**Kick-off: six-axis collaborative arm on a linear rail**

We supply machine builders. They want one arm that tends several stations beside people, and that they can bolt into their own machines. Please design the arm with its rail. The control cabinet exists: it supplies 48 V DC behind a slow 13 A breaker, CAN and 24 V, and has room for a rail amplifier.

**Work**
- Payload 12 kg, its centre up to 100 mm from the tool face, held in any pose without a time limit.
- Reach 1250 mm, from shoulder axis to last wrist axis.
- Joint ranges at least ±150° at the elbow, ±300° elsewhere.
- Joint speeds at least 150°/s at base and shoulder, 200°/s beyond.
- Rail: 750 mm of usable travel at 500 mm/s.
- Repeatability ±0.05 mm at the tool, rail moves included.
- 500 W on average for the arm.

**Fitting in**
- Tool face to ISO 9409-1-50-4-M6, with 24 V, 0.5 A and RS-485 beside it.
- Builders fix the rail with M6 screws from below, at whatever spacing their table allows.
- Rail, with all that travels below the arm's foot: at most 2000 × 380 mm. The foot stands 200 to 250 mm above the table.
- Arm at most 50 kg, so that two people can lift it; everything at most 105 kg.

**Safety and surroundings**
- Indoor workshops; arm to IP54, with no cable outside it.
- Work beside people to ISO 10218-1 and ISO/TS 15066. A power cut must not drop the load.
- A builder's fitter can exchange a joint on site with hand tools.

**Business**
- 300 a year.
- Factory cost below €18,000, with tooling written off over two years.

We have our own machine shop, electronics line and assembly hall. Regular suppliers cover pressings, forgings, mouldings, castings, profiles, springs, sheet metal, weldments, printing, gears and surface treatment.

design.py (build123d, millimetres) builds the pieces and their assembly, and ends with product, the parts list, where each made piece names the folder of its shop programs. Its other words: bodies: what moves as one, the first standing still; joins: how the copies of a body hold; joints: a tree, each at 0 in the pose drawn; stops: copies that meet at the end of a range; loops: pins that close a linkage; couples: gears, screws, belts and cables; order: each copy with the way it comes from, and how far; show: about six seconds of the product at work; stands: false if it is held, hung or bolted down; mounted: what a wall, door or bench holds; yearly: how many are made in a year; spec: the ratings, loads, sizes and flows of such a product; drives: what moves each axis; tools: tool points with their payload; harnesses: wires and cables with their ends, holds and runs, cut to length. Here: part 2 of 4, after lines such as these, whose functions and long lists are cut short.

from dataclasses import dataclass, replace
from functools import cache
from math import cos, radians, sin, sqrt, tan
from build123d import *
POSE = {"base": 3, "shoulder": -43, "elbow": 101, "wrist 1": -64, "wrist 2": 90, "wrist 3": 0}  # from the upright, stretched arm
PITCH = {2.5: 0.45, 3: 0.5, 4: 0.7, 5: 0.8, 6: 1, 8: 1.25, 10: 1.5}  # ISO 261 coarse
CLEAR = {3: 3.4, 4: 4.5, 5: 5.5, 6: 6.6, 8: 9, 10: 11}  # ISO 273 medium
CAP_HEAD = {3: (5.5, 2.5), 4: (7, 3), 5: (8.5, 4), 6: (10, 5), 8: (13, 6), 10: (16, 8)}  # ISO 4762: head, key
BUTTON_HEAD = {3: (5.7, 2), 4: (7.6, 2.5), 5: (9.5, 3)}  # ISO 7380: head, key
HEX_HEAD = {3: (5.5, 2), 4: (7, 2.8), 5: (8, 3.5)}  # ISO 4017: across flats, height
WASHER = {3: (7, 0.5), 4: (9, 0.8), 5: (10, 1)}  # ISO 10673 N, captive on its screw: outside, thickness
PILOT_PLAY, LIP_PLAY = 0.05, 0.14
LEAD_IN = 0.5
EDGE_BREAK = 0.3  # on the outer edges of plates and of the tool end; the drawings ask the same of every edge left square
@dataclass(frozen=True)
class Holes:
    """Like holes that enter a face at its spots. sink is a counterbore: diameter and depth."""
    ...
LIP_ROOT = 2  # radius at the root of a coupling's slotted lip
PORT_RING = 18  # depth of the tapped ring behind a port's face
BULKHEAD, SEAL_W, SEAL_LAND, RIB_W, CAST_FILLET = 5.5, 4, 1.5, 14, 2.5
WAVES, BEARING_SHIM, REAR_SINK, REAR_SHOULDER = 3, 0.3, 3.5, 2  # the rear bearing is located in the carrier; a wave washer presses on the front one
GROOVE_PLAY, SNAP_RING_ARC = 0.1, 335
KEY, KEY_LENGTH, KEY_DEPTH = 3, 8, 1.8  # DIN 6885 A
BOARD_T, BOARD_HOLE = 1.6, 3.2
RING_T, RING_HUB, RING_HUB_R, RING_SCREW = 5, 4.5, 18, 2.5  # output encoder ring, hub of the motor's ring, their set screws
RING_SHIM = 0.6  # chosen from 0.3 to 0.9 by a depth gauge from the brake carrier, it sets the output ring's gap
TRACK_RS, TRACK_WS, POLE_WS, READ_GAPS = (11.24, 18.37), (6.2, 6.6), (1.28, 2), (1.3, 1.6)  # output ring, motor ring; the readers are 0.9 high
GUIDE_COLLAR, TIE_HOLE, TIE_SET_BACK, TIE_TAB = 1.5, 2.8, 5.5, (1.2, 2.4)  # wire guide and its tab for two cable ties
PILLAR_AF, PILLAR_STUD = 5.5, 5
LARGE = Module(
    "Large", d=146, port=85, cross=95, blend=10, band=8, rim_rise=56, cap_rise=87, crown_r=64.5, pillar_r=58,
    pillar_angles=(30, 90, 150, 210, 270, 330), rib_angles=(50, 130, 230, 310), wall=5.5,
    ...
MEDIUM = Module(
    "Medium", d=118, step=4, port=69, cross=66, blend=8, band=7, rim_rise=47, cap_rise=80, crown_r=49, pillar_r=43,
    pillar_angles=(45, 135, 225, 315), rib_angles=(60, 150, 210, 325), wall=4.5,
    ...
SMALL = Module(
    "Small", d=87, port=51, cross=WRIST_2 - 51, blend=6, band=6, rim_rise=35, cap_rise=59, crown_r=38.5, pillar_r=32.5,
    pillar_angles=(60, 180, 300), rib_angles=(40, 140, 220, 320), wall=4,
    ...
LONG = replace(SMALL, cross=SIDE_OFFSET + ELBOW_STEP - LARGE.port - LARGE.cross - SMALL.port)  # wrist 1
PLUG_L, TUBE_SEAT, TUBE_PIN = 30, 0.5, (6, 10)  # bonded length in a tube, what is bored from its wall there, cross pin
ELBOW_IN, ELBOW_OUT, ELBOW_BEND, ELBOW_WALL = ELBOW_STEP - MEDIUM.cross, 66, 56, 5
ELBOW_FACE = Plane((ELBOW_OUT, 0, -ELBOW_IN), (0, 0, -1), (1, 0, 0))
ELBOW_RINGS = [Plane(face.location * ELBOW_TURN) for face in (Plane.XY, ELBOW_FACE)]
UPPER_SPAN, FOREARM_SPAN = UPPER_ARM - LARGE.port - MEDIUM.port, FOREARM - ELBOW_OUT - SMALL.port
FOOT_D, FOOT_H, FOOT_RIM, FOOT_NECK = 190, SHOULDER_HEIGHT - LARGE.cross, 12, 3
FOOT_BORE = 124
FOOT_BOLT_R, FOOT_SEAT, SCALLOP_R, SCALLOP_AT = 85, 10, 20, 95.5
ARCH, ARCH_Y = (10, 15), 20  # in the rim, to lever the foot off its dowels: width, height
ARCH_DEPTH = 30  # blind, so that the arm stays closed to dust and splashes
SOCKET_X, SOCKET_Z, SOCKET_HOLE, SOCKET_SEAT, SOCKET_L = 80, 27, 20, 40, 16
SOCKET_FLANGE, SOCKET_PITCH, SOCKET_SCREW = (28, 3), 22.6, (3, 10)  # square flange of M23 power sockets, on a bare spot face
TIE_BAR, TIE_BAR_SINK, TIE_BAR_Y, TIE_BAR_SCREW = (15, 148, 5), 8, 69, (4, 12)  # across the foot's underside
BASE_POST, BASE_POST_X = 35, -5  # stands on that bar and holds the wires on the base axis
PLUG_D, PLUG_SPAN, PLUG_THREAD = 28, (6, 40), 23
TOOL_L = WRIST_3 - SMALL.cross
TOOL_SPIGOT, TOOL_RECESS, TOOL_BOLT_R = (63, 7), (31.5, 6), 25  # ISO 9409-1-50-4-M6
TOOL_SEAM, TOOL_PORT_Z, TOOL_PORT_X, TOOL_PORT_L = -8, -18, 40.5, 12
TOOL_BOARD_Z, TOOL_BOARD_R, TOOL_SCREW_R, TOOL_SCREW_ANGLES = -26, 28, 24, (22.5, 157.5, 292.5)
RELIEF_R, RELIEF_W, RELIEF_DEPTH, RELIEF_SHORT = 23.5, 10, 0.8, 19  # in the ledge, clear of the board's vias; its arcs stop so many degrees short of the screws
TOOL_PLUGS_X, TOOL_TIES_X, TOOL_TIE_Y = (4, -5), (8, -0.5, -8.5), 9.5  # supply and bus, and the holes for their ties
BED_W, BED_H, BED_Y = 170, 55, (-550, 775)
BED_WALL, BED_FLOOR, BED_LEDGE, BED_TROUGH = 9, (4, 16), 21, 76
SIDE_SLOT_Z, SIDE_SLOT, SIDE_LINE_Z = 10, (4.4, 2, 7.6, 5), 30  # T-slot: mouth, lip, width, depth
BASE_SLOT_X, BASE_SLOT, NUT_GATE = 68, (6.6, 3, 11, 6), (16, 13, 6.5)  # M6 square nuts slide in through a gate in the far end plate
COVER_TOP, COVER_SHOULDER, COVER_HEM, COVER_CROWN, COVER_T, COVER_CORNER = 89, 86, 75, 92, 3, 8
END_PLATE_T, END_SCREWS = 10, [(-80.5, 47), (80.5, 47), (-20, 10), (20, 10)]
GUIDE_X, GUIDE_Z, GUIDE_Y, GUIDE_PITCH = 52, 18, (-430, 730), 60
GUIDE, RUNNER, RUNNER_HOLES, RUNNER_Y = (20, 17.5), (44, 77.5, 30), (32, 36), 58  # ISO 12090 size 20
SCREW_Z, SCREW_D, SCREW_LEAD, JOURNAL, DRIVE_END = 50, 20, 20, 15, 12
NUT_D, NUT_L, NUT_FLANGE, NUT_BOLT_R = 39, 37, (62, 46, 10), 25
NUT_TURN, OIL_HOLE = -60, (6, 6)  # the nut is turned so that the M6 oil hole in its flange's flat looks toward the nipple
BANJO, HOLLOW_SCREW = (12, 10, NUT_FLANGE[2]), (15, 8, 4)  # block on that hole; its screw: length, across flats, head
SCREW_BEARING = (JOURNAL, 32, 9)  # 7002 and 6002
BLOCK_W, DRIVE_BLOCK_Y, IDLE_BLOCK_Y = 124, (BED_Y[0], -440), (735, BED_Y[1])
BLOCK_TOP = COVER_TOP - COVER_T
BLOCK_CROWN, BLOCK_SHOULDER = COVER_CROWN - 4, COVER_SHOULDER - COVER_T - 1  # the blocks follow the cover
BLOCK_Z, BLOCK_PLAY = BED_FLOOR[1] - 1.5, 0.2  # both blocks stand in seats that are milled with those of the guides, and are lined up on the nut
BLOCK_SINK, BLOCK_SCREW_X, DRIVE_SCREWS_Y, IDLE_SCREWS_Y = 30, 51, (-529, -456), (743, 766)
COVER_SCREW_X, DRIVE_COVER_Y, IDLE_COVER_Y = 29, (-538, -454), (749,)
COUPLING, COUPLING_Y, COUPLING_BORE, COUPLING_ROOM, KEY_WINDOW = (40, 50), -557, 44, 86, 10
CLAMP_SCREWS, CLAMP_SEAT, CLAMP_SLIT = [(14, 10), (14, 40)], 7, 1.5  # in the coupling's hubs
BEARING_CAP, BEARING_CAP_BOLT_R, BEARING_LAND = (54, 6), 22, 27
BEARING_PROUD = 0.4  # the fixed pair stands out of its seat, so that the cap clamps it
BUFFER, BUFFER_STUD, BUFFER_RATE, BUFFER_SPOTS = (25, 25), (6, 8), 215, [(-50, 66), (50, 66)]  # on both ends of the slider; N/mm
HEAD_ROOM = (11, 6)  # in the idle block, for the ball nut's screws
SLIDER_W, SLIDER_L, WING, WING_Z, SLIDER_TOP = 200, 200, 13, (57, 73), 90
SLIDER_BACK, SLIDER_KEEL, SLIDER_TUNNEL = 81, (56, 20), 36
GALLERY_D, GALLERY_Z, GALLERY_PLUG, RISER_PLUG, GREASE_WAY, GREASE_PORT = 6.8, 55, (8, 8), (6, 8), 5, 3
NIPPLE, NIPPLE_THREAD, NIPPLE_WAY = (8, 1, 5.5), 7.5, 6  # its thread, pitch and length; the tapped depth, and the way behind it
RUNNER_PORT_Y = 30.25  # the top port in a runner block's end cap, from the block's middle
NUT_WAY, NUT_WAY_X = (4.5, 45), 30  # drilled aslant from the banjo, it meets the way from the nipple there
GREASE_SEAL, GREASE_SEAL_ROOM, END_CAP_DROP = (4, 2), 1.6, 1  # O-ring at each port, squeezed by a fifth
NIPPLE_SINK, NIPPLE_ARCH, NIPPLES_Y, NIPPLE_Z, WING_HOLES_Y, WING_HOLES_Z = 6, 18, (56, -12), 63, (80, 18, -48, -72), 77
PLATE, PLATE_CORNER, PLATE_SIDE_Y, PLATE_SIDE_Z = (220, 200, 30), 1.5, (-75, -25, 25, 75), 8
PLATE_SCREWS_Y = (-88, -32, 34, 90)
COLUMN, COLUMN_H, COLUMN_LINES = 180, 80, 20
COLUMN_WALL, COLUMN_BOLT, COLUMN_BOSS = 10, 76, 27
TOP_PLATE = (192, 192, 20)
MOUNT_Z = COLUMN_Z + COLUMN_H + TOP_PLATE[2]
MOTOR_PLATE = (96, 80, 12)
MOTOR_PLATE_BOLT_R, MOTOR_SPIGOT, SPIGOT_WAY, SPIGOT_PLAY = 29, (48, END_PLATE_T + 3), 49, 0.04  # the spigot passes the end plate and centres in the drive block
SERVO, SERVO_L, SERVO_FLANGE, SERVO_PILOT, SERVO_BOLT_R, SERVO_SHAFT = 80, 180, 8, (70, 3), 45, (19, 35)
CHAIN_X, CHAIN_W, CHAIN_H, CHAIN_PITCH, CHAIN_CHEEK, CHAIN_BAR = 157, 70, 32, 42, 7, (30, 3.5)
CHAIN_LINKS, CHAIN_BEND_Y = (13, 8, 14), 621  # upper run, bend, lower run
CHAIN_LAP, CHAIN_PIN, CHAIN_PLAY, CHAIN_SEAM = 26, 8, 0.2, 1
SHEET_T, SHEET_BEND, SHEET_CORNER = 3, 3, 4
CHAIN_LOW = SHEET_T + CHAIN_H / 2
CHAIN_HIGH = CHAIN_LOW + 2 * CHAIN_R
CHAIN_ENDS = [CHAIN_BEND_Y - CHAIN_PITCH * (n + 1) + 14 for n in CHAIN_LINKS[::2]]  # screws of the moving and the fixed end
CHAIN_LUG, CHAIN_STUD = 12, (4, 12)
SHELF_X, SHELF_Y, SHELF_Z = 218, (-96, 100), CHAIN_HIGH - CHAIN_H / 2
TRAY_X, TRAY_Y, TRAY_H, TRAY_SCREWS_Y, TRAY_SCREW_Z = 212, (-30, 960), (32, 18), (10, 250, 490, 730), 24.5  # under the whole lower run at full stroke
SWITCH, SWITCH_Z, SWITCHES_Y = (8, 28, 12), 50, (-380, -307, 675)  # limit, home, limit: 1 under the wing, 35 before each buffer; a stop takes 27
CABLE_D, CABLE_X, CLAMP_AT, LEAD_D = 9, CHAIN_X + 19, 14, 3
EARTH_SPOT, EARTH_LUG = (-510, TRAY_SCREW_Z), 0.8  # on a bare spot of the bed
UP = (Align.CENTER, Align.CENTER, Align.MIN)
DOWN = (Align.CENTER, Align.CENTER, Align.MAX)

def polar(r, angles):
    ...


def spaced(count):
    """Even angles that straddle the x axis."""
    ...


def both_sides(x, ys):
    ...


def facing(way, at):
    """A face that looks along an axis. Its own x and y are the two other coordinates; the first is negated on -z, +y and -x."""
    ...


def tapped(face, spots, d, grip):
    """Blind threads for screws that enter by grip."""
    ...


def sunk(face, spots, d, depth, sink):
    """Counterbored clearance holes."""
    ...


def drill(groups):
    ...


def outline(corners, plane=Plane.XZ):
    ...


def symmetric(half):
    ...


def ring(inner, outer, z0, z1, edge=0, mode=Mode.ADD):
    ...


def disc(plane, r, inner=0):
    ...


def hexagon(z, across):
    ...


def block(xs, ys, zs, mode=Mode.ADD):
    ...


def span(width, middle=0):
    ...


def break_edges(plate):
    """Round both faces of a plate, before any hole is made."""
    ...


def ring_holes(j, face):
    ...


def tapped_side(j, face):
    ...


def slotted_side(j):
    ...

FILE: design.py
def ring_threads(j):
    """For the set screws of the output encoder ring and of the motor's. Each is as deep as its screw is long."""
    lengths = [max(n for n in (4, 5, 6, 8) if n <= room) for room in (TRACK_RS[0] + TRACK_WS[0] / 2 - j.tube_r, RING_HUB_R - j.end_r)]
    zs = j.shaft_top + RING_SHIM + 2, j.shaft_top - RING_HUB / 2
    return [Holes(facing("-x", -bore - length), [(0, z)], RING_SCREW, length, "tapped", True) for bore, length, z in zip((j.tube_r, j.end_r), lengths, zs)]


def key_way(h, d):
    """From outside both rings to the axis, in line with a set screw."""
    return Holes(facing("-x", -2 * RING_HUB_R), h.spots, d, 2 * RING_HUB_R, through=True)


def make_motor_encoder(j):
    """Its hub stands on the shaft's shoulder. A hole in its bell lets a key through to the output ring."""
    top, face, (inner, outer) = j.shaft_top, j.board_z - READ_GAPS[1], span(TRACK_WS[1], TRACK_RS[1])
    with BuildPart() as magnet:
        revolve(outline([(j.end_r, top - RING_HUB), (RING_HUB_R, top - RING_HUB, 0.3), (RING_HUB_R, top), (outer, top, 0.3),
                         (outer, face), (inner, face), (inner, top), (j.end_r, top)]), Axis.Z)
        drill(map(key_way, ring_threads(j), (RING_SCREW + 0.5, RING_SCREW)))
    return magnet.part


def make_output_encoder(j):
    with BuildPart() as magnet:
        ring(j.tube_r, TRACK_RS[0] + TRACK_WS[0] / 2, j.shaft_top + RING_SHIM, j.board_z - READ_GAPS[0], 0.3)
        drill([key_way(ring_threads(j)[0], RING_SCREW)])
    return magnet.part


def shim_sizes(j):
    """Under the output encoder ring, and over the rear bearing: bore, outside, thickness."""
    return (j.tube_bearing[0] + 0.1, j.tube_bearing[0] + 2, RING_SHIM), (round(2 * j.land_r + 0.5), j.bearing[1] - 0.1, BEARING_SHIM)


def make_shim(bore, outside, thick):
    with BuildPart() as shim:
        ring(bore / 2, outside / 2, 0, thick)
    return shim.part


def make_snap_ring(groove, thick, width, inside=False):
    inner = groove / 2 - width * inside
    with BuildPart() as clip:
        revolve(outline([(inner, 0), (inner + width, 0), (inner + width, thick), (inner, thick)]), Axis.Z, SNAP_RING_ARC)
    return clip.part


def make_lip_seal(j):
    lip, outer = j.shaft_r - 0.15, j.seal_d / 2 + 0.05
    with BuildPart() as seal:
        revolve(outline([(lip, 0.6), (lip + 1, 0), (lip + 1.9, 3), (outer - 1.2, 3), (outer - 1.2, 0), (outer, 0), (outer, SEAL_W, 0.4), (lip + 1, SEAL_W)]), Axis.Z)
    return seal.part


def make_wave_washer(j):
    outside, bore, thick, high = j.washer[:4]
    wave = (high + 0.1 - thick) / 2
    edges = [Edge.make_spline([(*polar(d / 2, [a])[0], wave + wave * cos(radians(WAVES * a))) for a in range(0, 360, 10)], periodic=True) for d in (bore, outside)]
    with BuildPart() as washer:
        extrude(Face.make_surface_from_curves(*edges), thick, dir=(0, 0, 1))
    return washer.part


# ---- Tubes, elbow, foot and tool end ----
def tube_end_profile(e):
    j, tube_r, top, collar = e.joint, e.tube[0] / 2, e.height + PLUG_L, e.joint.band + 3
    flare = [(tube_r, collar + (j.neck_r - tube_r) * tan(radians(20)), -e.flare)] if e.flare else []
    inner = round(e.plug_r - 4.5)
    bore = [(inner, e.height + 6), (e.bore_r, e.height)] if inner > e.bore_r else []
    return [(e.bore_r, -j.lip, 1), (j.lip_r, -j.lip, LEAD_IN), (j.lip_r, 0), (j.groove_r, 0, -LIP_ROOT), (j.groove_r, j.skirt_z, -LIP_ROOT), (j.spigot_r, j.skirt_z),
            (j.spigot_r, j.band), (j.neck_r, j.band), (j.neck_r, collar), *flare, (tube_r, e.height), (e.plug_r, e.height),
            (e.plug_r, top, 1), (inner, top, 1), *bore]


def pin_holes(size, side, zs):
    return Holes(facing(side, int(side[0] + "1") * size[0] / 2), [(0, z) for z in zs], TUBE_PIN[0], TUBE_PIN[1] + 1, "reamed", True)


def end_pin_hole(e):
    return pin_holes(e.tube, e.pin_side, [e.height + PLUG_L / 2])


def tube_pin_holes(size, length):
    return pin_holes(size, "-x", (PLUG_L / 2, length - PLUG_L / 2))


def make_tube_end(e):
    with BuildPart() as end:
        revolve(outline(tube_end_profile(e), Plane.YZ), Axis.Z)
        slotted_side(e.joint)
        drill([end_pin_hole(e)])
    return end.part


def make_tube(size, length):
    bore = size[0] / 2 - size[1]
    with BuildPart() as tube:
        extrude(disc(Plane.XY, size[0] / 2, bore), length)
        with Locations(facing("-z", 0), facing("+z", length)):
            CounterSinkHole(bore + TUBE_SEAT, bore + TUBE_SEAT + LEAD_IN, PLUG_L + 1, 90)
        drill([tube_pin_holes(size, length)])
    return tube.part


def elbow_sweep(r, past=0):
    """A quarter bend of section radius r with a straight run to each face."""
    start, end = Plane((0, 0, ELBOW_BEND - ELBOW_IN), (-1, 0, 0)), ELBOW_FACE.offset(ELBOW_BEND - ELBOW_OUT)
    with BuildPart() as bend:
        revolve(disc(start, r), Axis((ELBOW_BEND, 0, ELBOW_BEND - ELBOW_IN), (0, -1, 0)), 90)
        extrude(disc(start, r), ELBOW_IN - ELBOW_BEND + past)
        extrude(disc(end, r), ELBOW_OUT - ELBOW_BEND + past)
    return bend.part


def elbow_room(past=1):
    with BuildPart() as room:
        add(elbow_sweep(MEDIUM.neck_r - ELBOW_WALL))
        for face in (Plane.XY, ELBOW_FACE):
            split(bisect_by=face.offset(-PORT_RING), keep=Keep.BOTTOM)
        add(elbow_sweep(MEDIUM.mouth_r, past))
    return room.part


def make_elbow():
    with BuildPart() as elbow:
        add(elbow_sweep(MEDIUM.neck_r))
        add(elbow_room(), mode=Mode.SUBTRACT)
        for face in ELBOW_RINGS:
            tapped_side(MEDIUM, face)
    return elbow.part


def foot_profile():
    j = LARGE
    return [(FOOT_BORE / 2, -FOOT_H, 1), (FOOT_D / 2, -FOOT_H, LEAD_IN), (FOOT_D / 2, FOOT_RIM - FOOT_H, -10), (j.neck_r, -FOOT_NECK, -6), (j.neck_r, 0),
            (j.recess_r, 0, LEAD_IN), (j.recess_r, -j.lip), (j.mouth_r, -j.lip, LEAD_IN), (j.mouth_r, -PORT_RING), (FOOT_BORE / 2, -PORT_RING - 8)]


def socket_spots(z=0):
    return both_sides(SOCKET_PITCH / 2, span(SOCKET_PITCH, z))


def foot_holes():
    """Bolts, dowels, the socket of the arm cable, its screws, and those of the tie bar."""
    side = FOOT_D / 2
    return [Holes(facing("+z", FOOT_SEAT - FOOT_H), polar(FOOT_BOLT_R, spaced(4)), CLEAR[10], FOOT_SEAT, through=True),
            Holes(facing("-z", -FOOT_H), polar(FOOT_BOLT_R, (90, 270)), 8, 9, "reamed", slotted=True),
            Holes(facing("+x", side), [(0, SOCKET_Z - FOOT_H)], SOCKET_HOLE, side - FOOT_BORE / 2 + 2, through=True, sink=(SOCKET_SEAT, side - SOCKET_X)),
            tapped(facing("+x", SOCKET_X), socket_spots(SOCKET_Z - FOOT_H), SOCKET_SCREW[0], SOCKET_SCREW[1] - SOCKET_FLANGE[1]),
            tapped(facing("-z", TIE_BAR_SINK - FOOT_H), tie_bar_holes()[0].spots, TIE_BAR_SCREW[0], TIE_BAR_SCREW[1] - TIE_BAR[2])]


TIE_BAR_POCKET = (TIE_BAR[0] + 3, TIE_BAR[1] + 6, 5.5)  # width, length, corner


def tie_bar_holes():
    face = facing("+z", TIE_BAR[2])
    return [Holes(face, [(0, y) for y in span(2 * TIE_BAR_Y)], CLEAR[TIE_BAR_SCREW[0]], TIE_BAR[2], through=True), Holes(face, [(BASE_POST_X, 0)], 3, TIE_BAR[2], "tapped", True)]


def make_tie_bar():
    with BuildPart() as bar:
        Box(*TIE_BAR, align=UP)
        drill(tie_bar_holes())
    return bar.part


def make_foot():
    with BuildPart() as foot:
        revolve(outline(foot_profile(), Plane.YZ), Axis.Z)
        with Locations((0, 0, FOOT_SEAT - FOOT_H)), Locations(*polar(SCALLOP_AT, spaced(4))):
            Cylinder(SCALLOP_R, FOOT_H, align=UP, mode=Mode.SUBTRACT)
        with BuildSketch(Plane.YZ.offset(-FOOT_D / 2)):
            with Locations((ARCH_Y, -FOOT_H)):
                SlotOverall(2 * ARCH[1], ARCH[0], rotation=90)
        extrude(amount=ARCH_DEPTH, mode=Mode.SUBTRACT)
        with BuildSketch(Plane.XY.offset(-FOOT_H)):
            RectangleRounded(*TIE_BAR_POCKET)
        extrude(amount=TIE_BAR_SINK, mode=Mode.SUBTRACT)
        drill([*foot_holes(), *ring_holes(LARGE, Plane.XY)])
    return foot.part


def tool_end_profile():
    j, spigot, recess, step = SMALL, TOOL_SPIGOT[0] / 2 - 0.01, TOOL_RECESS[0] / 2, TOOL_SPIGOT[1] - TOOL_L
    ledge, floor = TOOL_SCREW_R - 3.5, TOOL_BOARD_Z - 2.5
    return [(0, TOOL_RECESS[1] - TOOL_L), (recess, TOOL_RECESS[1] - TOOL_L), (recess, -TOOL_L, LEAD_IN), (spigot, -TOOL_L, LEAD_IN), (spigot, step),
            (j.neck_r, step, -2), (j.neck_r, TOOL_SEAM - 0.8, EDGE_BREAK), (j.neck_r - 0.5, TOOL_SEAM - 0.8), (j.neck_r - 0.5, TOOL_SEAM), (j.neck_r, TOOL_SEAM, EDGE_BREAK),
            (j.neck_r, 0, EDGE_BREAK), (j.recess_r, 0, LEAD_IN), (j.recess_r, -j.lip), (j.mouth_r, -j.lip, LEAD_IN), (j.mouth_r, TOOL_BOARD_Z),
            (ledge, TOOL_BOARD_Z), (ledge, floor), (0, floor)]


def tool_end_holes():
    """Tool threads, tool pin, board screws, two sockets and the button."""
    j, face = SMALL, facing("-z", -TOOL_L)
    side = [Holes(facing(way, int(way[0] + "1") * j.neck_r), [(0, TOOL_PORT_Z)], d, j.neck_r - j.mouth_r + 1, "tapped", True, (16, j.neck_r - TOOL_PORT_X), 0.75)
            for way, d in (("-x", 10), ("-y", 10), ("+x", 12))]
    return [Holes(face, polar(TOOL_BOLT_R, spaced(4)), 6, 6, "tapped"), Holes(face, [(TOOL_BOLT_R, 0)], 6, 6, "reamed"),
            tapped(facing("+z", TOOL_BOARD_Z), polar(TOOL_SCREW_R, TOOL_SCREW_ANGLES), 3, 6 - BOARD_T), *side]


def relief_angles():
    """The ledge is sunk from screw to screw, so that the board lies on three lands that no via or track meets."""
    following = (*TOOL_SCREW_ANGLES[1:], TOOL_SCREW_ANGLES[0] + 360)
    return [(start + RELIEF_SHORT, end - RELIEF_SHORT) for start, end in zip(TOOL_SCREW_ANGLES, following)]


def make_tool_end():
    with BuildPart() as end:
        revolve(outline(tool_end_profile(), Plane.YZ), Axis.Z)
        with BuildSketch(Plane.XY.offset(TOOL_BOARD_Z)):
            for first, last in relief_angles():
                SlotArc(Edge.make_circle(RELIEF_R, start_angle=first, end_angle=last), RELIEF_W)
        extrude(amount=-RELIEF_DEPTH, mode=Mode.SUBTRACT)
        drill([*tool_end_holes(), *ring_holes(SMALL, Plane.XY)])
    return end.part


def make_tool_board():
    with BuildPart() as board:
        with BuildSketch():
            Circle(TOOL_BOARD_R)
            with Locations(*polar(TOOL_SCREW_R, TOOL_SCREW_ANGLES)):
                Circle(BOARD_HOLE / 2, mode=Mode.SUBTRACT)
            with Locations(*[(x, TOOL_TIE_Y) for x in TOOL_TIES_X]):
                Circle(TIE_HOLE / 2, mode=Mode.SUBTRACT)
        extrude(amount=BOARD_T)
    return board.part


def make_tool_socket(pins):
    """IEC 61076-2-104, M8."""
    with BuildPart() as socket:
        ring(0, 5, -TOOL_PORT_L, 7, LEAD_IN)
        extrude(hexagon(0, 12), 3)
        ring(2.7, 4, 1, 7, mode=Mode.SUBTRACT)
        with Locations((0, 0, 7)), PolarLocations(1.75, pins):
            Hole(0.4, 4)
    return socket.part


def make_guide_button():
    with BuildPart() as button:
        ring(0, 6, -TOOL_PORT_L, 0)
        ring(0, 7, 0, 2, 0.4)
        ring(0, 4.5, 2, 3)
    return button.part


def make_base_socket():
    with BuildPart() as socket:
        with BuildSketch():
            RectangleRounded(SOCKET_FLANGE[0], SOCKET_FLANGE[0], 2.5)
            with Locations(*socket_spots()):
                Circle(BOARD_HOLE / 2, mode=Mode.SUBTRACT)
        extrude(amount=SOCKET_FLANGE[1])
        ring(0, SOCKET_HOLE / 2 - 0.1, -SOCKET_L, 0)
        ring(0, PLUG_THREAD / 2, 0, 4)
        ring(PLUG_THREAD / 2 - 1.5, PLUG_THREAD / 2, 4, 16)
        for angle, pin in ((0, 3.6), (90, 1.5)):  # power, bus
            with Locations((0, 0, 4)), PolarLocations(5, 2, angle):
                Cylinder(pin / 2, 9, align=UP)
    return socket.part


def make_arm_plug():
    (z0, z1), r = PLUG_SPAN, PLUG_D / 2
    with BuildPart() as plug:
        revolve(outline([(0, 16), (PLUG_THREAD / 2, 16), (PLUG_THREAD / 2, z0), (r, z0, 1), (r, z0 + 13, 1), (r - 2, z0 + 13), (r - 2, z1 - 9), (7, z1, 1), (0, z1)]), Axis.Z)
    return plug.part


# ---- Rail, carriage and pedestal ----
def t_slot(size):
    mouth, lip, width, depth = size
    return [(-mouth / 2, 0), (-mouth / 2, lip), (-width / 2, lip), (-width / 2, lip + depth), (width / 2, lip + depth), (width / 2, lip), (mouth / 2, lip), (mouth / 2, 0)]


def bed_section():
    side, trough = BED_W / 2, BED_TROUGH / 2
    return outline(symmetric([
        (trough, BED_FLOOR[0], -2), (trough + 4, 0, -2), *[(BASE_SLOT_X + u, v, -0.4) for u, v in t_slot(BASE_SLOT)], (side, 0, -1),
        *[(side - v, SIDE_SLOT_Z + u, -0.4) for u, v in t_slot(SIDE_SLOT)], (side, SIDE_LINE_Z - 1), (side - 1, SIDE_LINE_Z), (side, SIDE_LINE_Z + 1),
        (side, BED_H, -1), (side - BED_WALL, BED_H, -1), (side - BED_WALL, BED_LEDGE, -1), (trough, BED_LEDGE, -1), (trough, BED_FLOOR[1], -0.5)]))


def guide_screws_y():
    return list(range(GUIDE_Y[0] + 10, GUIDE_Y[1], GUIDE_PITCH))


def bed_holes():
    return [tapped(facing("+z", GUIDE_Z), both_sides(GUIDE_X, guide_screws_y()), 5, 11),
            Holes(facing("+z", BLOCK_Z), both_sides(BLOCK_SCREW_X, DRIVE_SCREWS_Y + IDLE_SCREWS_Y), 6, BLOCK_Z, "tapped", True),
            tapped(facing("-y", BED_Y[0]), END_SCREWS, 4, 10.5), tapped(facing("+y", BED_Y[1]), END_SCREWS, 4, 10.5),
            Holes(facing("+x", BED_W / 2), [(y + dy, SWITCH_Z) for y in SWITCHES_Y for dy in (-6, 6)], 3, BED_WALL, "tapped", True),
            Holes(facing("+x", BED_W / 2), [*tray_holes().spots, EARTH_SPOT], 4, BED_WALL, "tapped", True)]


GUIDE_SEAT = (GUIDE[0] + 0.1, GUIDE_Y[1] - GUIDE_Y[0] + 20, 8.5)  # width, length, corner
BLOCK_SEATS = [(y0 - 10, y1 + 10) for y0, y1 in (DRIVE_BLOCK_Y, IDLE_BLOCK_Y)]


def make_bed():
    with BuildPart() as bed:
        extrude(Pos(0, BED_Y[0], 0) * bed_section(), BED_Y[1] - BED_Y[0], dir=(0, 1, 0))
        with BuildSketch(Plane.XY.offset(GUIDE_Z)):
            with Locations(*both_sides(GUIDE_X, [sum(GUIDE_Y) / 2])):
                RectangleRounded(*GUIDE_SEAT)
        extrude(amount=BED_LEDGE - GUIDE_Z, mode=Mode.SUBTRACT)
        with BuildSketch(Plane.XY.offset(BLOCK_Z)):
            for y0, y1 in BLOCK_SEATS:
                with Locations((0, (y0 + y1) / 2)):
                    RectangleRounded(BLOCK_W + BLOCK_PLAY, y1 - y0, GUIDE_SEAT[2])
        extrude(amount=BED_LEDGE - BLOCK_Z, mode=Mode.SUBTRACT)
        drill(bed_holes())
    return bed.part


def cover_section():
    side, crown, low = BED_W / 2, COVER_CROWN / 2, COVER_SHOULDER - COVER_T
    return outline(symmetric([
        (crown - 1, BLOCK_TOP, -1), (crown + 2, low, -3), (side - COVER_T, low, COVER_T - COVER_CORNER), (side - COVER_T, COVER_HEM, -1),
        (side, COVER_HEM, -1), (side, COVER_SHOULDER, -COVER_CORNER), (crown + 3, COVER_SHOULDER, -1), (crown, COVER_TOP, -3)]))


def cover_holes():
    return [Holes(facing("+z", COVER_TOP), both_sides(COVER_SCREW_X, DRIVE_COVER_Y + IDLE_COVER_Y), CLEAR[4], COVER_T, through=True)]


def make_rail_cover():
    with BuildPart() as cover:
        extrude(Pos(0, BED_Y[0] + 0.5, 0) * cover_section(), BED_Y[1] - BED_Y[0] - 1, dir=(0, 1, 0))
        drill(cover_holes())
    return cover.part


def end_plate_outline(motor):
    """The far plate is flush with the bed's sides, as the chain tray runs past it."""
    side, crown, (x0, x1), (_, high, corner) = BED_W / 2 + motor, COVER_CROWN / 2, span(NUT_GATE[0], BASE_SLOT_X), NUT_GATE
    gate = [] if motor else [(x0, 0, -1), (x0, high, -corner), (x1, high, -corner), (x1, 0, -1)]
    return symmetric([*gate, (side, 0, -1), (side, COVER_SHOULDER + 1, -COVER_CORNER - 1), (crown + 4, COVER_SHOULDER + 1, -7), (crown - 1, COVER_TOP, -3)])

def motor_plate_spots():
    return [(x, SCREW_Z + z) for x, z in polar(MOTOR_PLATE_BOLT_R, spaced(4))]


def end_plate_holes(motor):
    face = facing("+z", END_PLATE_T)
    return [sunk(face, END_SCREWS, 4, END_PLATE_T, 4.5)] + [Holes(face, motor_plate_spots(), CLEAR[5], END_PLATE_T, through=True)] * motor


def make_end_plate(motor):
    with BuildPart() as plate:
        extrude(outline(end_plate_outline(motor), Plane.XY), END_PLATE_T, dir=(0, 0, 1))
        break_edges(plate)
        if motor:
            with Locations((0, SCREW_Z)):
                Hole(SPIGOT_WAY / 2)
        drill(end_plate_holes(motor))
    return plate.part


def motor_plate_holes():
    thick, floor = MOTOR_PLATE[2], MOTOR_PLATE[2] - SERVO_PILOT[1] - 0.5
    return [Holes(facing("+z", thick), polar(SERVO_BOLT_R, spaced(4)), 5, thick, "tapped", True),
            sunk(facing("+z", floor), polar(MOTOR_PLATE_BOLT_R, spaced(4)), 5, floor, 5)]


def make_motor_plate():
    with BuildPart() as plate:
        with BuildSketch():
            RectangleRounded(*MOTOR_PLATE[:2], 4)
        extrude(amount=MOTOR_PLATE[2])
        break_edges(plate)
        spigot = (MOTOR_SPIGOT[0] - SPIGOT_PLAY) / 2
        revolve(outline([(0, 0), (0, -MOTOR_SPIGOT[1]), (spigot, -MOTOR_SPIGOT[1], LEAD_IN), (spigot, 0)]), Axis.Z)
        with Locations((0, 0, MOTOR_PLATE[2])):
            CounterBoreHole(COUPLING_BORE / 2, SERVO_PILOT[0] / 2, SERVO_PILOT[1] + 0.5)
        drill(motor_plate_holes())
    return plate.part


def block_holes(screws_y, cover_y):
    top = facing("+z", BLOCK_TOP)
    return [sunk(top, both_sides(BLOCK_SCREW_X, screws_y), 6, BLOCK_TOP - BLOCK_Z, BLOCK_SINK), tapped(top, both_sides(COVER_SCREW_X, cover_y), 4, 7)]


def drive_block_holes():
    """A key reaches the coupling's clamp screw through the rail's side slot, with the cover on."""
    inner = facing("+y", DRIVE_BLOCK_Y[1])
    return [*block_holes(DRIVE_SCREWS_Y, DRIVE_COVER_Y),
            Holes(facing("+x", BLOCK_W / 2), [(COUPLING_Y + CLAMP_SCREWS[1][1], SCREW_Z + CLAMP_SCREWS[1][0])], KEY_WINDOW, BLOCK_W / 2 - 10, through=True),
            tapped(inner, [(x, SCREW_Z + z) for x, z in polar(BEARING_CAP_BOLT_R, spaced(4))], 4, 6),
            tapped(facing("-y", DRIVE_BLOCK_Y[0]), motor_plate_spots(), 5, 11.5)]


SEAT_DEPTH, SPIGOT_SEAT = 2 * SCREW_BEARING[2] - BEARING_PROUD, MOTOR_SPIGOT[1] - END_PLATE_T + 1


def bearing_seat(face):
    r = SCREW_BEARING[1] / 2
    with Locations(face), Locations((0, SCREW_Z)):
        CounterSinkHole(r, r + LEAD_IN, SEAT_DEPTH, 90)


def block_body(ys):
    block(span(BLOCK_W), ys, (BLOCK_Z, BLOCK_SHOULDER))
    block(span(BLOCK_CROWN), ys, (BLOCK_SHOULDER, BLOCK_TOP))


def make_drive_block():
    with BuildPart() as housing:
        block_body(DRIVE_BLOCK_Y)
        with Locations(facing("-y", DRIVE_BLOCK_Y[0])), Locations((0, SCREW_Z)):
            CounterBoreHole(BEARING_LAND / 2, COUPLING_BORE / 2, COUPLING_ROOM)
            CounterSinkHole(MOTOR_SPIGOT[0] / 2, MOTOR_SPIGOT[0] / 2 + LEAD_IN, SPIGOT_SEAT, 90)
        bearing_seat(facing("+y", DRIVE_BLOCK_Y[1]))
        drill(drive_block_holes())
    return housing.part


def idle_block_holes():
    return [*block_holes(IDLE_SCREWS_Y, IDLE_COVER_Y), Holes(facing("-y", IDLE_BLOCK_Y[0]), [(-x, SCREW_Z + z) for x, z in nut_spots(NUT_TURN)], *HEAD_ROOM)]


def make_idle_block():
    with BuildPart() as housing:
        block_body(IDLE_BLOCK_Y)
        bearing_seat(facing("-y", IDLE_BLOCK_Y[0]))  # the outer ring floats
        drill(idle_block_holes())
    return housing.part


def bearing_cap_profile():
    r, thick = BEARING_CAP[0] / 2, BEARING_CAP[1]
    return [(BEARING_LAND / 2, 0, 0.3), (r, 0, 0.3), (r, thick, LEAD_IN), (BEARING_LAND / 2, thick)]


def bearing_cap_holes():
    return [Holes(facing("+z", BEARING_CAP[1]), polar(BEARING_CAP_BOLT_R, spaced(4)), CLEAR[4], BEARING_CAP[1], through=True)]


def make_bearing_cap():
    with BuildPart() as cap:
        revolve(outline(bearing_cap_profile()), Axis.Z)
        drill(bearing_cap_holes())
    return cap.part


PAD_Z, PAD_X = GUIDE_Z + RUNNER[2], BED_W / 2 - BED_WALL - 1.5
WING_X = (SLIDER_W - WING) / 2
GALLERIES, RUNNERS = both_sides(GUIDE_X, [GALLERY_Z]), both_sides(GUIDE_X, (-RUNNER_Y, RUNNER_Y))
RUNNER_PORTS = both_sides(GUIDE_X, span(2 * (RUNNER_Y - RUNNER_PORT_Y)))  # in the end caps that look to the slider's middle
BANJO_X, BANJO_Z = polar((NUT_FLANGE[1] + BANJO[1]) / 2, [90 + NUT_TURN])[0]


def slider_section(stock=0):
    """stock is left on the pads for the runner blocks and on the wings' tops until they are milled."""
    keel, side, inner, pad, top = SLIDER_KEEL[0] / 2, SLIDER_W / 2, SLIDER_W / 2 - WING, PAD_Z - stock, SLIDER_TOP + stock
    with BuildSketch(Plane.XZ) as section:
        add(outline(symmetric([
            (keel, SLIDER_KEEL[1], -6), (keel, pad), (PAD_X, pad), (PAD_X, WING_Z[0], -1), (side, WING_Z[0], -0.5), (side, top), (inner, top),
            (inner, WING_Z[1], -1), (PAD_X + 2, WING_Z[1], -1), (PAD_X + 2, SLIDER_BACK, -2)]), Plane.XY))
        with Locations((0, SCREW_Z)):
            Circle(SLIDER_TUNNEL / 2, mode=Mode.SUBTRACT)
        with Locations(*GALLERIES):
            Circle(GALLERY_D / 2, mode=Mode.SUBTRACT)
    return section.sketch


def runner_spots():
    return both_sides(RUNNER_HOLES[0] / 2, span(RUNNER_HOLES[1]))


def nut_spots(turn=0):
    return polar(NUT_BOLT_R, [angle + turn for angle in (30, 150, 210, 330)])


def slider_holes():
    """Runner blocks, carriage plate, its dowels, ball nut, buffers at both ends, and spare threads."""
    top, runners = facing("+z", SLIDER_TOP), [(x + dx, y + dy) for x, y in RUNNERS for dx, dy in runner_spots()]
    return [sunk(facing("+z", SLIDER_BACK), runners, 5, SLIDER_BACK - PAD_Z, SLIDER_BACK - PAD_Z - 15),
            tapped(top, both_sides(WING_X, PLATE_SCREWS_Y), 6, 12), Holes(top, both_sides(WING_X, [3]), 6, 8, "reamed"),
            tapped(facing("+y", SLIDER_L / 2), [(x, SCREW_Z + z) for x, z in nut_spots(NUT_TURN)], 5, 10),
            tapped(facing("-y", -SLIDER_L / 2), BUFFER_SPOTS, *BUFFER_STUD), tapped(facing("+y", SLIDER_L / 2), BUFFER_SPOTS, *BUFFER_STUD),
            tapped(facing("-x", -SLIDER_W / 2), [(-y, WING_HOLES_Z) for y in WING_HOLES_Y], 4, 6),
            tapped(facing("-x", -SLIDER_W / 2), [(-y, WING_HOLES_Z) for y in NIPPLES_Y], 3, 5)]


def seal_seats():
    """For the O-rings over the runner blocks and behind the ball nut's banjo."""
    d = GREASE_SEAL[0] + 2 * GREASE_SEAL[1]
    return [Holes(facing("-z", PAD_Z), RUNNER_PORTS, d, GREASE_SEAL_ROOM - END_CAP_DROP), Holes(facing("+y", SLIDER_L / 2), [(BANJO_X, SCREW_Z + BANJO_Z)], d, GREASE_SEAL_ROOM)]


def grease_outlets():
    """From those seats to the galleries, and to the way from the first nipple."""
    mouth = Vector(-BANJO_X, SLIDER_L / 2 - 1, SCREW_Z + BANJO_Z)
    return [Holes(facing("-z", PAD_Z), RUNNER_PORTS, GREASE_PORT, GALLERY_Z - PAD_Z, through=True),
            Holes(Plane(mouth, z_dir=mouth - Vector(-NUT_WAY_X, NIPPLES_Y[0], mouth.Z)), [(0, 0)], *NUT_WAY, pointed=True)]


def grease_holes(side):
    """The nipples of one side, the plugs at one end of both galleries, the plug of the riser, the riser, and the ways from the nipples."""
    sign, ways = "+" if side > 0 else "-", list(zip(NIPPLES_Y, (NUT_WAY_X, GUIDE_X)))[side > 0:]
    face, back, riser = facing(sign + "x", side * (SLIDER_W / 2 - NIPPLE_SINK)), facing("+z", SLIDER_BACK), [(side * GUIDE_X, NIPPLES_Y[1])]
    floor = face.offset(-NIPPLE_THREAD)
    return [Holes(face, [(side * y, NIPPLE_Z) for y, _ in ways], NIPPLE[0], NIPPLE_THREAD, "tapped", fine=NIPPLE[1]),
            tapped(facing(sign + "y", side * SLIDER_L / 2), GALLERIES, *GALLERY_PLUG),
            tapped(back, riser, *RISER_PLUG), Holes(back, riser, GREASE_WAY, SLIDER_BACK - GALLERY_Z, through=True),
            *[Holes(floor, [(side * y, NIPPLE_Z)], NIPPLE_WAY, abs(floor.origin.X) - x + 0.5, pointed=True) for y, x in ways]]


def banjo_holes():
    """For the hollow screw, with room for the grease round it, and from there to the slider."""
    return [Holes(facing("+y", BANJO[1]), [(0, BANJO[2] / 2)], CLEAR[OIL_HOLE[0]], BANJO[1], through=True),
            Holes(facing("-z", 0), [(0, BANJO[1] / 2)], GREASE_PORT, BANJO[2] / 2, through=True)]


def make_banjo():
    with BuildPart() as banjo:
        block(span(BANJO[0]), (0, BANJO[1]), (0, BANJO[2]))
        drill(banjo_holes())
    return banjo.part


def make_slider():
    with BuildPart() as slider:
        extrude(slider_section(), SLIDER_L / 2, both=True)
        with Locations(facing("+y", SLIDER_L / 2)), Locations((0, SCREW_Z)):
            CounterSinkHole(NUT_D / 2, NUT_D / 2 + LEAD_IN, NUT_L + 1, 90)
        for nipples in (grease_holes(side)[0] for side in (-1, 1)):
            with BuildSketch(nipples.face):
                with Locations(*nipples.spots), Locations((0, -NIPPLE_ARCH / 2)):
                    SlotCenterToCenter(NIPPLE_ARCH, NIPPLE_ARCH, rotation=90)
            extrude(amount=NIPPLE_SINK, mode=Mode.SUBTRACT)
        drill([*slider_holes(), *seal_seats(), *grease_outlets(), *grease_holes(-1), *grease_holes(1)])
    return slider.part


def column_spots():
    return both_sides(COLUMN_BOLT, span(2 * COLUMN_BOLT))


def column_dowels(face):
    return Holes(face, both_sides((COLUMN - COLUMN_WALL) / 2, [-2 * COLUMN_LINES - 10]), 5, 8, "reamed")


def carriage_plate_holes():
    """Slider screws, its dowels, column bolts, its dowels, and a row of threads in each side."""
    top, side = facing("+z", PLATE[2]), [(y, PLATE_SIDE_Z) for y in PLATE_SIDE_Y]
    return [sunk(top, both_sides(WING_X, PLATE_SCREWS_Y), 6, PLATE[2], 7), Holes(facing("-z", 0), both_sides(WING_X, [3]), 6, 9, "reamed", slotted=True),
            Holes(top, column_spots(), 10, PLATE[2], "tapped", True), column_dowels(top),
            tapped(facing("-x", -PLATE[0] / 2), side, 5, 7), tapped(facing("+x", PLATE[0] / 2), side, 5, 7)]


def make_carriage_plate():
    with BuildPart() as plate:
        with BuildSketch():
            RectangleRounded(*PLATE[:2], PLATE_CORNER)
        extrude(amount=PLATE[2])
        break_edges(plate)
        drill(carriage_plate_holes())
    return plate.part


def column_section():
    with BuildSketch() as section:
        RectangleRounded(COLUMN, COLUMN, PLATE_CORNER)
        with BuildSketch(mode=Mode.SUBTRACT) as hollow:
            for turn in (0, 90):
                Rectangle(COLUMN - 2 * COLUMN_WALL, COLUMN - 2 * COLUMN_BOSS, rotation=turn)
            fillet(hollow.vertices(), 6)
        with Locations(*column_spots()):
            Circle(CLEAR[10] / 2, mode=Mode.SUBTRACT)
        with PolarLocations(COLUMN / 2, 4), Locations((0, -COLUMN_LINES), (0, COLUMN_LINES)):
            Circle(1, mode=Mode.SUBTRACT)
    return section.sketch


def column_holes():
    return [replace(column_dowels(facing("-z", 0)), depth=9, slotted=True), column_dowels(facing("+z", COLUMN_H))]


def make_column():
    with BuildPart() as column:
        extrude(column_section(), COLUMN_H)
        drill(column_holes())
    return column.part


def top_plate_holes():
    """Column bolts, foot bolts, the foot's dowels and the column's."""
    top = facing("+z", TOP_PLATE[2])
    return [sunk(top, column_spots(), 10, TOP_PLATE[2], 10.5), Holes(top, polar(FOOT_BOLT_R, spaced(4)), 10, TOP_PLATE[2], "tapped", True),
            Holes(top, polar(FOOT_BOLT_R, (90, 270)), 8, 8, "reamed"), replace(column_dowels(facing("-z", 0)), depth=9, slotted=True)]


def make_top_plate():
    with BuildPart() as plate:
        with BuildSketch():
            RectangleRounded(*TOP_PLATE[:2], PLATE_CORNER)
        extrude(amount=TOP_PLATE[2])
        break_edges(plate)
        drill(top_plate_holes())
    return plate.part


def chain_holes(end):
    return Holes(facing("+z", (SHELF_Z, SHEET_T)[end]), [(CHAIN_X + (CHAIN_W + CHAIN_LUG) / 2, y) for y in span(13, CHAIN_ENDS[end])], CHAIN_STUD[0], SHEET_T, through=True)


def round_corners(sheet):
    fillet(sheet.edges().filter_by(lambda edge: abs(edge.length - SHEET_T) < 1e-6), SHEET_CORNER)


def bracket_holes():
    return Holes(facing("+x", PLATE[0] / 2 + SHEET_T), [(y, SLIDER_TOP + PLATE_SIDE_Z) for y in PLATE_SIDE_Y], CLEAR[5], SHEET_T, through=True)


def make_chain_bracket():
    x, under = PLATE[0] / 2, SHELF_Z - SHEET_T
    with BuildPart() as bracket:
        extrude(outline([(x, SLIDER_TOP), (x + SHEET_T, SLIDER_TOP), (x + SHEET_T, under, -SHEET_BEND), (SHELF_X, under), (SHELF_X, SHELF_Z),
                         (x, SHELF_Z, -SHEET_BEND - SHEET_T)], facing("-y", SHELF_Y[0])), SHELF_Y[1] - SHELF_Y[0], dir=(0, 1, 0))
        round_corners(bracket)
        drill([bracket_holes(), chain_holes(0)])
    return bracket.part


def tray_holes():
    return Holes(facing("+x", BED_W / 2 + SHEET_T), [(y, TRAY_SCREW_Z) for y in TRAY_SCREWS_Y], CLEAR[4], SHEET_T, through=True)


def make_chain_tray():
    x, outer = BED_W / 2, -SHEET_BEND - SHEET_T
    with BuildPart() as tray:
        extrude(outline([(x, TRAY_H[0]), (x, 0, outer), (TRAY_X, 0, outer), (TRAY_X, TRAY_H[1]), (TRAY_X - SHEET_T, TRAY_H[1]), (TRAY_X - SHEET_T, SHEET_T, -SHEET_BEND),
                         (x + SHEET_T, SHEET_T, -SHEET_BEND), (x + SHEET_T, TRAY_H[0])], facing("-y", TRAY_Y[0])), TRAY_Y[1] - TRAY_Y[0], dir=(0, 1, 0))
        round_corners(tray)
        drill([tray_holes(), chain_holes(1)])
    return tray.part


# ---- Bought units of the rail ----
def guide_outline(play=0):
    side, top = GUIDE[0] / 2 + play, GUIDE[1] + play
    return symmetric([(side, 0), (side, 6), (side - 2.7, 8.7), (side - 2.7, 11), (side, 13.7), (side, top, 1)])


def make_guide():
    with BuildPart() as guide:
        extrude(outline(guide_outline(), facing("-y", GUIDE_Y[0])), GUIDE_Y[1] - GUIDE_Y[0], dir=(0, 1, 0))
        drill([sunk(facing("+z", GUIDE[1]), [(0, y) for y in guide_screws_y()], 5, GUIDE[1], 8.5)])
    return guide.part


RUNNER_THREADS = Holes(facing("+z", RUNNER[2]), runner_spots(), 5, 6.5, "tapped")


def make_runner_block():
    with BuildPart() as runner:
        block(span(RUNNER[0]), span(50.5), (4.6, RUNNER[2]))
        block(span(RUNNER[0] - 1), span(RUNNER[1]), (5, RUNNER[2] - END_CAP_DROP))  # end caps
        block(span(GUIDE[0] + 4), span(GREASE_PORT + 1, RUNNER_PORT_Y), (9, GUIDE[1] + 5), Mode.SUBTRACT)  # from the top port to the ball tracks
        block(span(GUIDE[0] + 1.5), span(GREASE_PORT + 1, RUNNER_PORT_Y), (13.7, GUIDE[1] + 3))
        extrude(outline(guide_outline(0.05)), RUNNER[1], both=True, mode=Mode.SUBTRACT)
        drill([RUNNER_THREADS, Holes(RUNNER_THREADS.face, [(0, RUNNER_PORT_Y)], GREASE_PORT, RUNNER[2] - GUIDE[1] - 4)])
    return runner.part


SCREW_L = IDLE_BLOCK_Y[0] - DRIVE_BLOCK_Y[1]
LOCK_NUT, SCREW_CLIP = (25, 8), (14.3, 1, 2.25)


def make_ball_screw():
    """The shoulder for the fixed bearings lies at z = 0."""
    end, journal, groove = COUPLING_Y + COUPLING[1] - 20 - DRIVE_BLOCK_Y[1], JOURNAL / 2, SCREW_L + SCREW_BEARING[2]
    with BuildPart() as screw:
        revolve(outline([(0, end), (DRIVE_END / 2, end, LEAD_IN), (DRIVE_END / 2, -30), (journal, -30, LEAD_IN), (journal, 0), (SCREW_D / 2, 0),
                         (SCREW_D / 2, SCREW_L), (journal, SCREW_L), (journal, SCREW_L + 13, LEAD_IN), (0, SCREW_L + 13)]), Axis.Z)
        ring(SCREW_CLIP[0] / 2, journal, groove, groove + SCREW_CLIP[1] + GROOVE_PLAY, mode=Mode.SUBTRACT)  # DIN 471
        for side in (-1, 1):  # two flats hold it while the lock nut is tightened
            block(span(3, side * SCREW_D / 2), span(SCREW_D), (14, 26), Mode.SUBTRACT)
    return screw.part


OIL_THREAD = Holes(facing("+y", NUT_FLANGE[1] / 2), [(0, NUT_FLANGE[2] / 2)], *OIL_HOLE, "tapped")


def make_ball_nut():
    with BuildPart() as nut:
        with BuildSketch():
            Circle(NUT_FLANGE[0] / 2)
            Rectangle(*NUT_FLANGE[:2], mode=Mode.INTERSECT)
            with Locations(*nut_spots()):
                Circle(CLEAR[5] / 2, mode=Mode.SUBTRACT)
        extrude(amount=NUT_FLANGE[2])
        Cylinder((NUT_D - PILOT_PLAY) / 2, NUT_L, align=DOWN)
        Hole(SCREW_D / 2 + 0.05)
        drill([OIL_THREAD, Holes(OIL_THREAD.face, OIL_THREAD.spots, GREASE_PORT, NUT_FLANGE[1] / 2)])
    return nut.part


def make_hollow_screw():
    (length, across, head), r = HOLLOW_SCREW, OIL_HOLE[0] / 2
    with BuildPart() as screw:
        revolve(outline([(GREASE_PORT / 2, -length), (r, -length, LEAD_IN), (r, 0), (0, 0), (0, -3), (GREASE_PORT / 2, -3)]), Axis.Z)
        extrude(hexagon(0, across), head)
        drill([Holes(facing("+y", r), [(0, -BANJO[1] / 2)], 2, 2 * r)])
    return screw.part


def make_lock_nut():
    with BuildPart() as nut:
        ring(JOURNAL / 2, 10, 0, 1)
        ring(JOURNAL / 2, LOCK_NUT[0] / 2, 1, LOCK_NUT[1], LEAD_IN)
        with PolarLocations(LOCK_NUT[0] / 2, 4):
            Box(4, 4, LOCK_NUT[1], align=UP, mode=Mode.SUBTRACT)
    return nut.part


CLAMP_SINKS = sunk(facing("+y", COUPLING[0] / 2), [(-x, z) for x, z in CLAMP_SCREWS], 4, COUPLING[0] / 2, COUPLING[0] / 2 - CLAMP_SEAT)
CLAMP_THREADS = Holes(facing("+y", -CLAMP_SLIT / 2), CLAMP_SINKS.spots, 4, 16, "tapped", True)


def make_shaft_coupling():
    r, length = COUPLING[0] / 2, COUPLING[1]
    with BuildPart() as coupling:
        ring(SERVO_SHAFT[0] / 2, r, 0, 20, 1)
        ring(11, r - 3, 20, length - 20)  # disc pack
        ring(DRIVE_END / 2, r, length - 20, length, 1)
        for _, z in CLAMP_SCREWS:
            block((0, r), span(CLAMP_SLIT), span(20, z), Mode.SUBTRACT)
        drill([CLAMP_SINKS, CLAMP_THREADS])
    return coupling.part


def make_servo():
    """The flange's face lies at z = 0, the body above it; the connectors look along +y."""
    half = SERVO / 2
    with BuildPart() as servo:
        with BuildSketch():
            RectangleRounded(SERVO, SERVO, 5)
            with Locations(*polar(SERVO_BOLT_R, spaced(4))):
                Circle(3, mode=Mode.SUBTRACT)
        extrude(amount=SERVO_FLANGE)
        extrude(outline(symmetric([(half - 1, -half + 1, 21), (half - 1, half - 1, 21)]), Plane.XY), SERVO_L - 8, dir=(0, 0, 1))
        extrude(outline(symmetric([(half, -half, 23), (half, half, 23)]), Plane.XY.offset(SERVO_L)), 8, dir=(0, 0, -1))
        ring(0, (SERVO_PILOT[0] - PILOT_PLAY) / 2, -SERVO_PILOT[1], 0)
        ring(9, 22, SERVO_L - 1, SERVO_L + 2, 1)  # encoder cover
        with Locations((0, 0, SERVO_L - 4)), PolarLocations(37, 4, 45):  # screws of the end cap, in notches
            Cylinder(4.5, 4, align=UP, mode=Mode.SUBTRACT)
            Cylinder(2.75, 3, align=UP)
        with BuildSketch(Plane.XY.offset(SERVO_L - 1)), PolarLocations(37, 4, 45):
            RegularPolygon(1.25, 6, major_radius=False)
        extrude(amount=-2, mode=Mode.SUBTRACT)
        with Locations((0, 0, SERVO_L)), PolarLocations(29, 8, 22.5):
            Hole(1.5, 2)
        block(span(26), (half - 2, half + 10), span(28, SERVO_L - 24))  # angled power connector
        with Locations((0, half + 10, SERVO_L - 24)):
            Cylinder(11, 24, rotation=(90, 0, 0))
        with Locations((0, half + 26, SERVO_L - 38)):
            Cylinder(10, 30, align=UP)
            with Locations((0, 0, 30)):
                Cylinder(11.5, 14, align=UP)
        block(span(8), (half + 30, half + 40), span(5, SERVO_L - 36))  # its latch
        block(span(16), (half - 2, half + 7), span(18, SERVO_L - 58))  # encoder connector
        ring(0, SERVO_SHAFT[0] / 2 + 0.05, -SERVO_PILOT[1], SERVO_L - 20, mode=Mode.SUBTRACT)
        ring(0, 21, 20, 110, mode=Mode.SUBTRACT)
    return servo.part


def make_servo_shaft():
    with BuildPart() as shaft:
        ring(0, SERVO_SHAFT[0] / 2, -SERVO_SHAFT[1], SERVO_L - 21, LEAD_IN)
        ring(0, 20.5, 20.1, 109.9)
    return shaft.part


def chain_bends(rolled=0):
    """The angle at each pin, from the fixed end on, when so many more links have been laid down on the tray."""
    (upper, bend, lower), step = CHAIN_LINKS, 180 / CHAIN_LINKS[1]
    return [0] * (lower + rolled) + [step / 2] + [step] * (bend - 1) + [step / 2] + [0] * (upper - rolled)


def chain_links():
    """The place of each link's first pin, seen from +x, from the moving end link to the fixed one."""
    places = [Pos(CHAIN_BEND_Y - (CHAIN_LINKS[0] + 1) * CHAIN_PITCH, CHAIN_HIGH)]
    for turn in reversed(chain_bends()):
        places.append(places[-1] * Pos(CHAIN_PITCH, 0) * Rot(0, 0, -turn))
    return places


LINKS_AT = [Plane.YZ.offset(CHAIN_X).location * link for link in chain_links()]


@cache
def make_chain_link():
    """Along x from its eyes to its pins."""
    r, side, half, gap = CHAIN_H / 2, CHAIN_W / 2, CHAIN_CHEEK / 2, CHAIN_PLAY / 2
    back, belly, far = CHAIN_SEAM, CHAIN_SEAM + r * tan(radians(90 / CHAIN_LINKS[1])), CHAIN_PITCH - gap
    with BuildPart() as link:
        extrude(outline([(gap + back, r), (gap, 0), (gap + belly, -r), (far - belly, -r), (far, 0), (far - back, r)], Plane.XY.offset(side)), CHAIN_CHEEK, dir=(0, 0, -1))
        for y in span(CHAIN_H - CHAIN_BAR[1]):
            block(span(CHAIN_BAR[0], CHAIN_PITCH / 2), span(CHAIN_BAR[1], y), (0, side - half))
        block(span(9, CHAIN_PITCH / 2), span(3, r - 5), (side - 1.5, side), Mode.SUBTRACT)  # catch of the cross bar
        for x, own, other in ((0, side - half, side - CHAIN_CHEEK), (CHAIN_PITCH, side - CHAIN_CHEEK, side - half)):
            with Locations((x, 0, own)):
                Cylinder(CHAIN_LAP / 2, half, align=UP)
            with Locations((x, 0, other - CHAIN_PLAY / 2)):
                Cylinder(CHAIN_LAP / 2 + CHAIN_PLAY, half + CHAIN_PLAY, align=UP, mode=Mode.SUBTRACT)
        Hole((CHAIN_PIN + CHAIN_PLAY) / 2)
        with Locations((CHAIN_PITCH, 0, side - 0.5)):
            Cylinder(CHAIN_PIN / 2, half, align=DOWN)
        mirror(about=Plane.XY)
    return link.part


def make_end_link(end):
    """The moving or the fixed end, with the cable's clamp and the lug by which it is screwed down."""
    holes, cheek, y, z = chain_holes(end), CHAIN_X + CHAIN_W / 2, CHAIN_ENDS[end] + CLAMP_AT, (CHAIN_HIGH, CHAIN_LOW)[end]
    with BuildPart() as link:
        add(LINKS_AT[-end] * make_chain_link())
        block(span(14, CABLE_X), span(8, y), span(CHAIN_H - 2, z))
        extrude(disc(Plane((CABLE_X, y, z), z_dir=(0, 1, 0)), CABLE_D / 2), 5, both=True, mode=Mode.SUBTRACT)
        block((cheek - 2, cheek + CHAIN_LUG), span(24, CHAIN_ENDS[end]), (z - CHAIN_H / 2, z - CHAIN_H / 2 + CHAIN_BAR[1]))
        drill([Holes(holes.face.offset(CHAIN_BAR[1]), holes.spots, CLEAR[4], CHAIN_BAR[1], through=True)])
    return link.part


def make_proximity_switch():
    with BuildPart() as switch:
        with BuildSketch():
            RectangleRounded(*SWITCH[1:], 1)
            with Locations((-6, 0), (6, 0)):
                Circle(CLEAR[3] / 2, mode=Mode.SUBTRACT)
        extrude(amount=SWITCH[0])
    return switch.part


def make_cable_clip():
    with BuildPart() as clip:
        Box(16, 8, 1.2, align=UP)
        Box(8, 6, SWITCH[0] - 1, align=UP)
        with Locations((0, 0, SWITCH[0] / 2)):
            Cylinder(LEAD_D / 2, 10, rotation=(0, 90, 0), mode=Mode.SUBTRACT)
            Box(10, 1.2, 4, align=UP, mode=Mode.SUBTRACT)
    return clip.part


def make_buffer():
    d, length = BUFFER_STUD
    with BuildPart() as buffer:
        revolve(outline([(0, -length), (d / 2, -length, d / 10), (d / 2, 0), (BUFFER[0] / 2, 0), (BUFFER[0] / 2, BUFFER[1], -2), (0, BUFFER[1])]), Axis.Z)
    return buffer.part


def make_grease_nipple():
    d, _, length = NIPPLE
    with BuildPart() as nipple:
        revolve(outline([(0, -length), (d / 2, -length, LEAD_IN), (d / 2, 3), (3, 3), (2.2, 6), (3.25, 8), (2, 10.5), (0, 10.5)]), Axis.Z)
        extrude(hexagon(0, d + 1), 3)
    return nipple.part


# ---- Standard parts ----
@cache
def make_cap_screw(d, length):
    head, key = CAP_HEAD[d]
    with BuildPart() as screw:
        revolve(outline([(0, -length), (d / 2, -length, d / 10), (d / 2, 0), (head / 2, 0), (head / 2, d, d / 10), (0, d)]), Axis.Z)
        extrude(hexagon(d, key), -0.55 * d, mode=Mode.SUBTRACT)
    return screw.part


@cache
def make_button_screw(d, length):
    (head, key), high = BUTTON_HEAD[d], 0.55 * d
    with BuildPart() as screw:
        revolve(outline([(0, -length), (d / 2, -length, d / 10), (d / 2, 0), (head / 2, 0), (head / 2, high, -0.9 * high), (0, high)]), Axis.Z)
        extrude(hexagon(high, key), -0.35 * d, mode=Mode.SUBTRACT)
    return screw.part


@cache
def make_hexagon_screw(d, length):
    """With its captive washer, which bears at z = 0."""
    (across, high), (outside, thick) = HEX_HEAD[d], WASHER[d]
    with BuildPart() as screw:
        revolve(outline([(0, thick - length), (d / 2, thick - length, d / 10), (d / 2, 0), (outside / 2, 0), (outside / 2, thick), (0, thick)]), Axis.Z)
        extrude(hexagon(thick, across), high)
    return screw.part


def make_set_screw(d, length):
    with BuildPart() as screw:
        revolve(outline([(0, -length), (d / 2, -length, PITCH[d] / 2), (d / 2, 0), (0, 0)]), Axis.Z)
        extrude(hexagon(0, d / 2), -0.4 * length, mode=Mode.SUBTRACT)
    return screw.part


def make_stud(d, length):
    with BuildPart() as stud:
        revolve(outline([(0, 0), (d / 2, 0), (d / 2, length, d / 10), (0, length)]), Axis.Z)
    return stud.part


def make_nylon_nut(d):
    across = HEX_HEAD[d][0]
    with BuildPart() as nut:
        extrude(hexagon(0, across), 0.8 * d)
        ring(0, across / 2 - 0.2, 0, d + 1, LEAD_IN)
        Hole(d / 2)
    return nut.part


def make_o_ring(bore, cord):
    with BuildPart() as seal:
        Torus((bore + cord) / 2, cord / 2)
    return seal.part


def make_dowel(d, length):
    with BuildPart() as pin:
        ring(0, d / 2, 0, length, d / 10)
    return pin.part


def make_key():
    with BuildPart() as key:
        with BuildSketch():
            SlotOverall(KEY_LENGTH, KEY)
        extrude(amount=KEY)
    return key.part


def make_pillar(length):
    with BuildPart() as pillar:
        extrude(hexagon(0, PILLAR_AF), length)
        Cylinder(1.5, PILLAR_STUD, align=DOWN)
        with Locations((0, 0, length)):
            Hole(1.5, PILLAR_STUD + 2)
    return pillar.part


def ball_track(bore, outside, width, play=0):
    r, groove = bore / 2 + 0.16 * (outside - bore) + play, 0.06 * (outside - bore)
    return [(r, 0.2), (r, width / 2 - groove - 0.2), (r - groove, width / 2 - groove), (r - groove, width / 2 + groove), (r, width / 2 + groove + 0.2), (r, width - 0.2)]


def make_inner_ring(bore, outside, width):
    track = ball_track(bore, outside, width)
    with BuildPart() as inner:
        revolve(outline([(bore / 2, 0, 0.3), (track[0][0], 0), *track[1:-1], (track[0][0], width), (bore / 2, width, 0.3)]), Axis.Z)
    return inner.part


def make_outer_ring(bore, outside, width):
    r, lip = outside / 2, outside / 2 - 0.2 * (outside - bore)
    with BuildPart() as outer:
        revolve(outline([*ball_track(bore, outside, width, 0.05), (lip, width - 0.2), (lip, width), (r, width, 0.3), (r, 0, 0.3), (lip, 0), (lip, 0.2)]), Axis.Z)
    return outer.part


# ---- Where the couplings and the modules lie. A coupling's z points from its tapped side to its slotted side ----
def by_port(coupling, j):
    return coupling * j.port_face.location.inverse()


FOOT_AT = Pos(0, 0, MOUNT_Z + FOOT_H)
J1 = FOOT_AT * Rot(0, 0, POSE["base"])
J1_PORT = J1 * LARGE.port_face.location
J2 = J1_PORT * Rot(0, 0, 180 + POSE["shoulder"])
J2_PORT = J2 * LARGE.port_face.location
J3_PORT = J2_PORT * Pos(0, 0, UPPER_SPAN) * Rot(180, 0, 0)
J3 = by_port(J3_PORT, MEDIUM)
ELBOW_AT = J3 * Rot(0, 0, 180 + POSE["elbow"])
ELBOW_PORT = ELBOW_AT * ELBOW_FACE.location
J4_PORT = ELBOW_PORT * Pos(0, 0, FOREARM_SPAN) * Rot(0, 180, 0)
J4 = by_port(J4_PORT, LONG)
J5_PORT = J4 * Rot(0, 0, 180 + POSE["wrist 1"])
J5 = by_port(J5_PORT, SMALL)
J6_PORT = J5 * Rot(0, 0, 180 + POSE["wrist 2"])
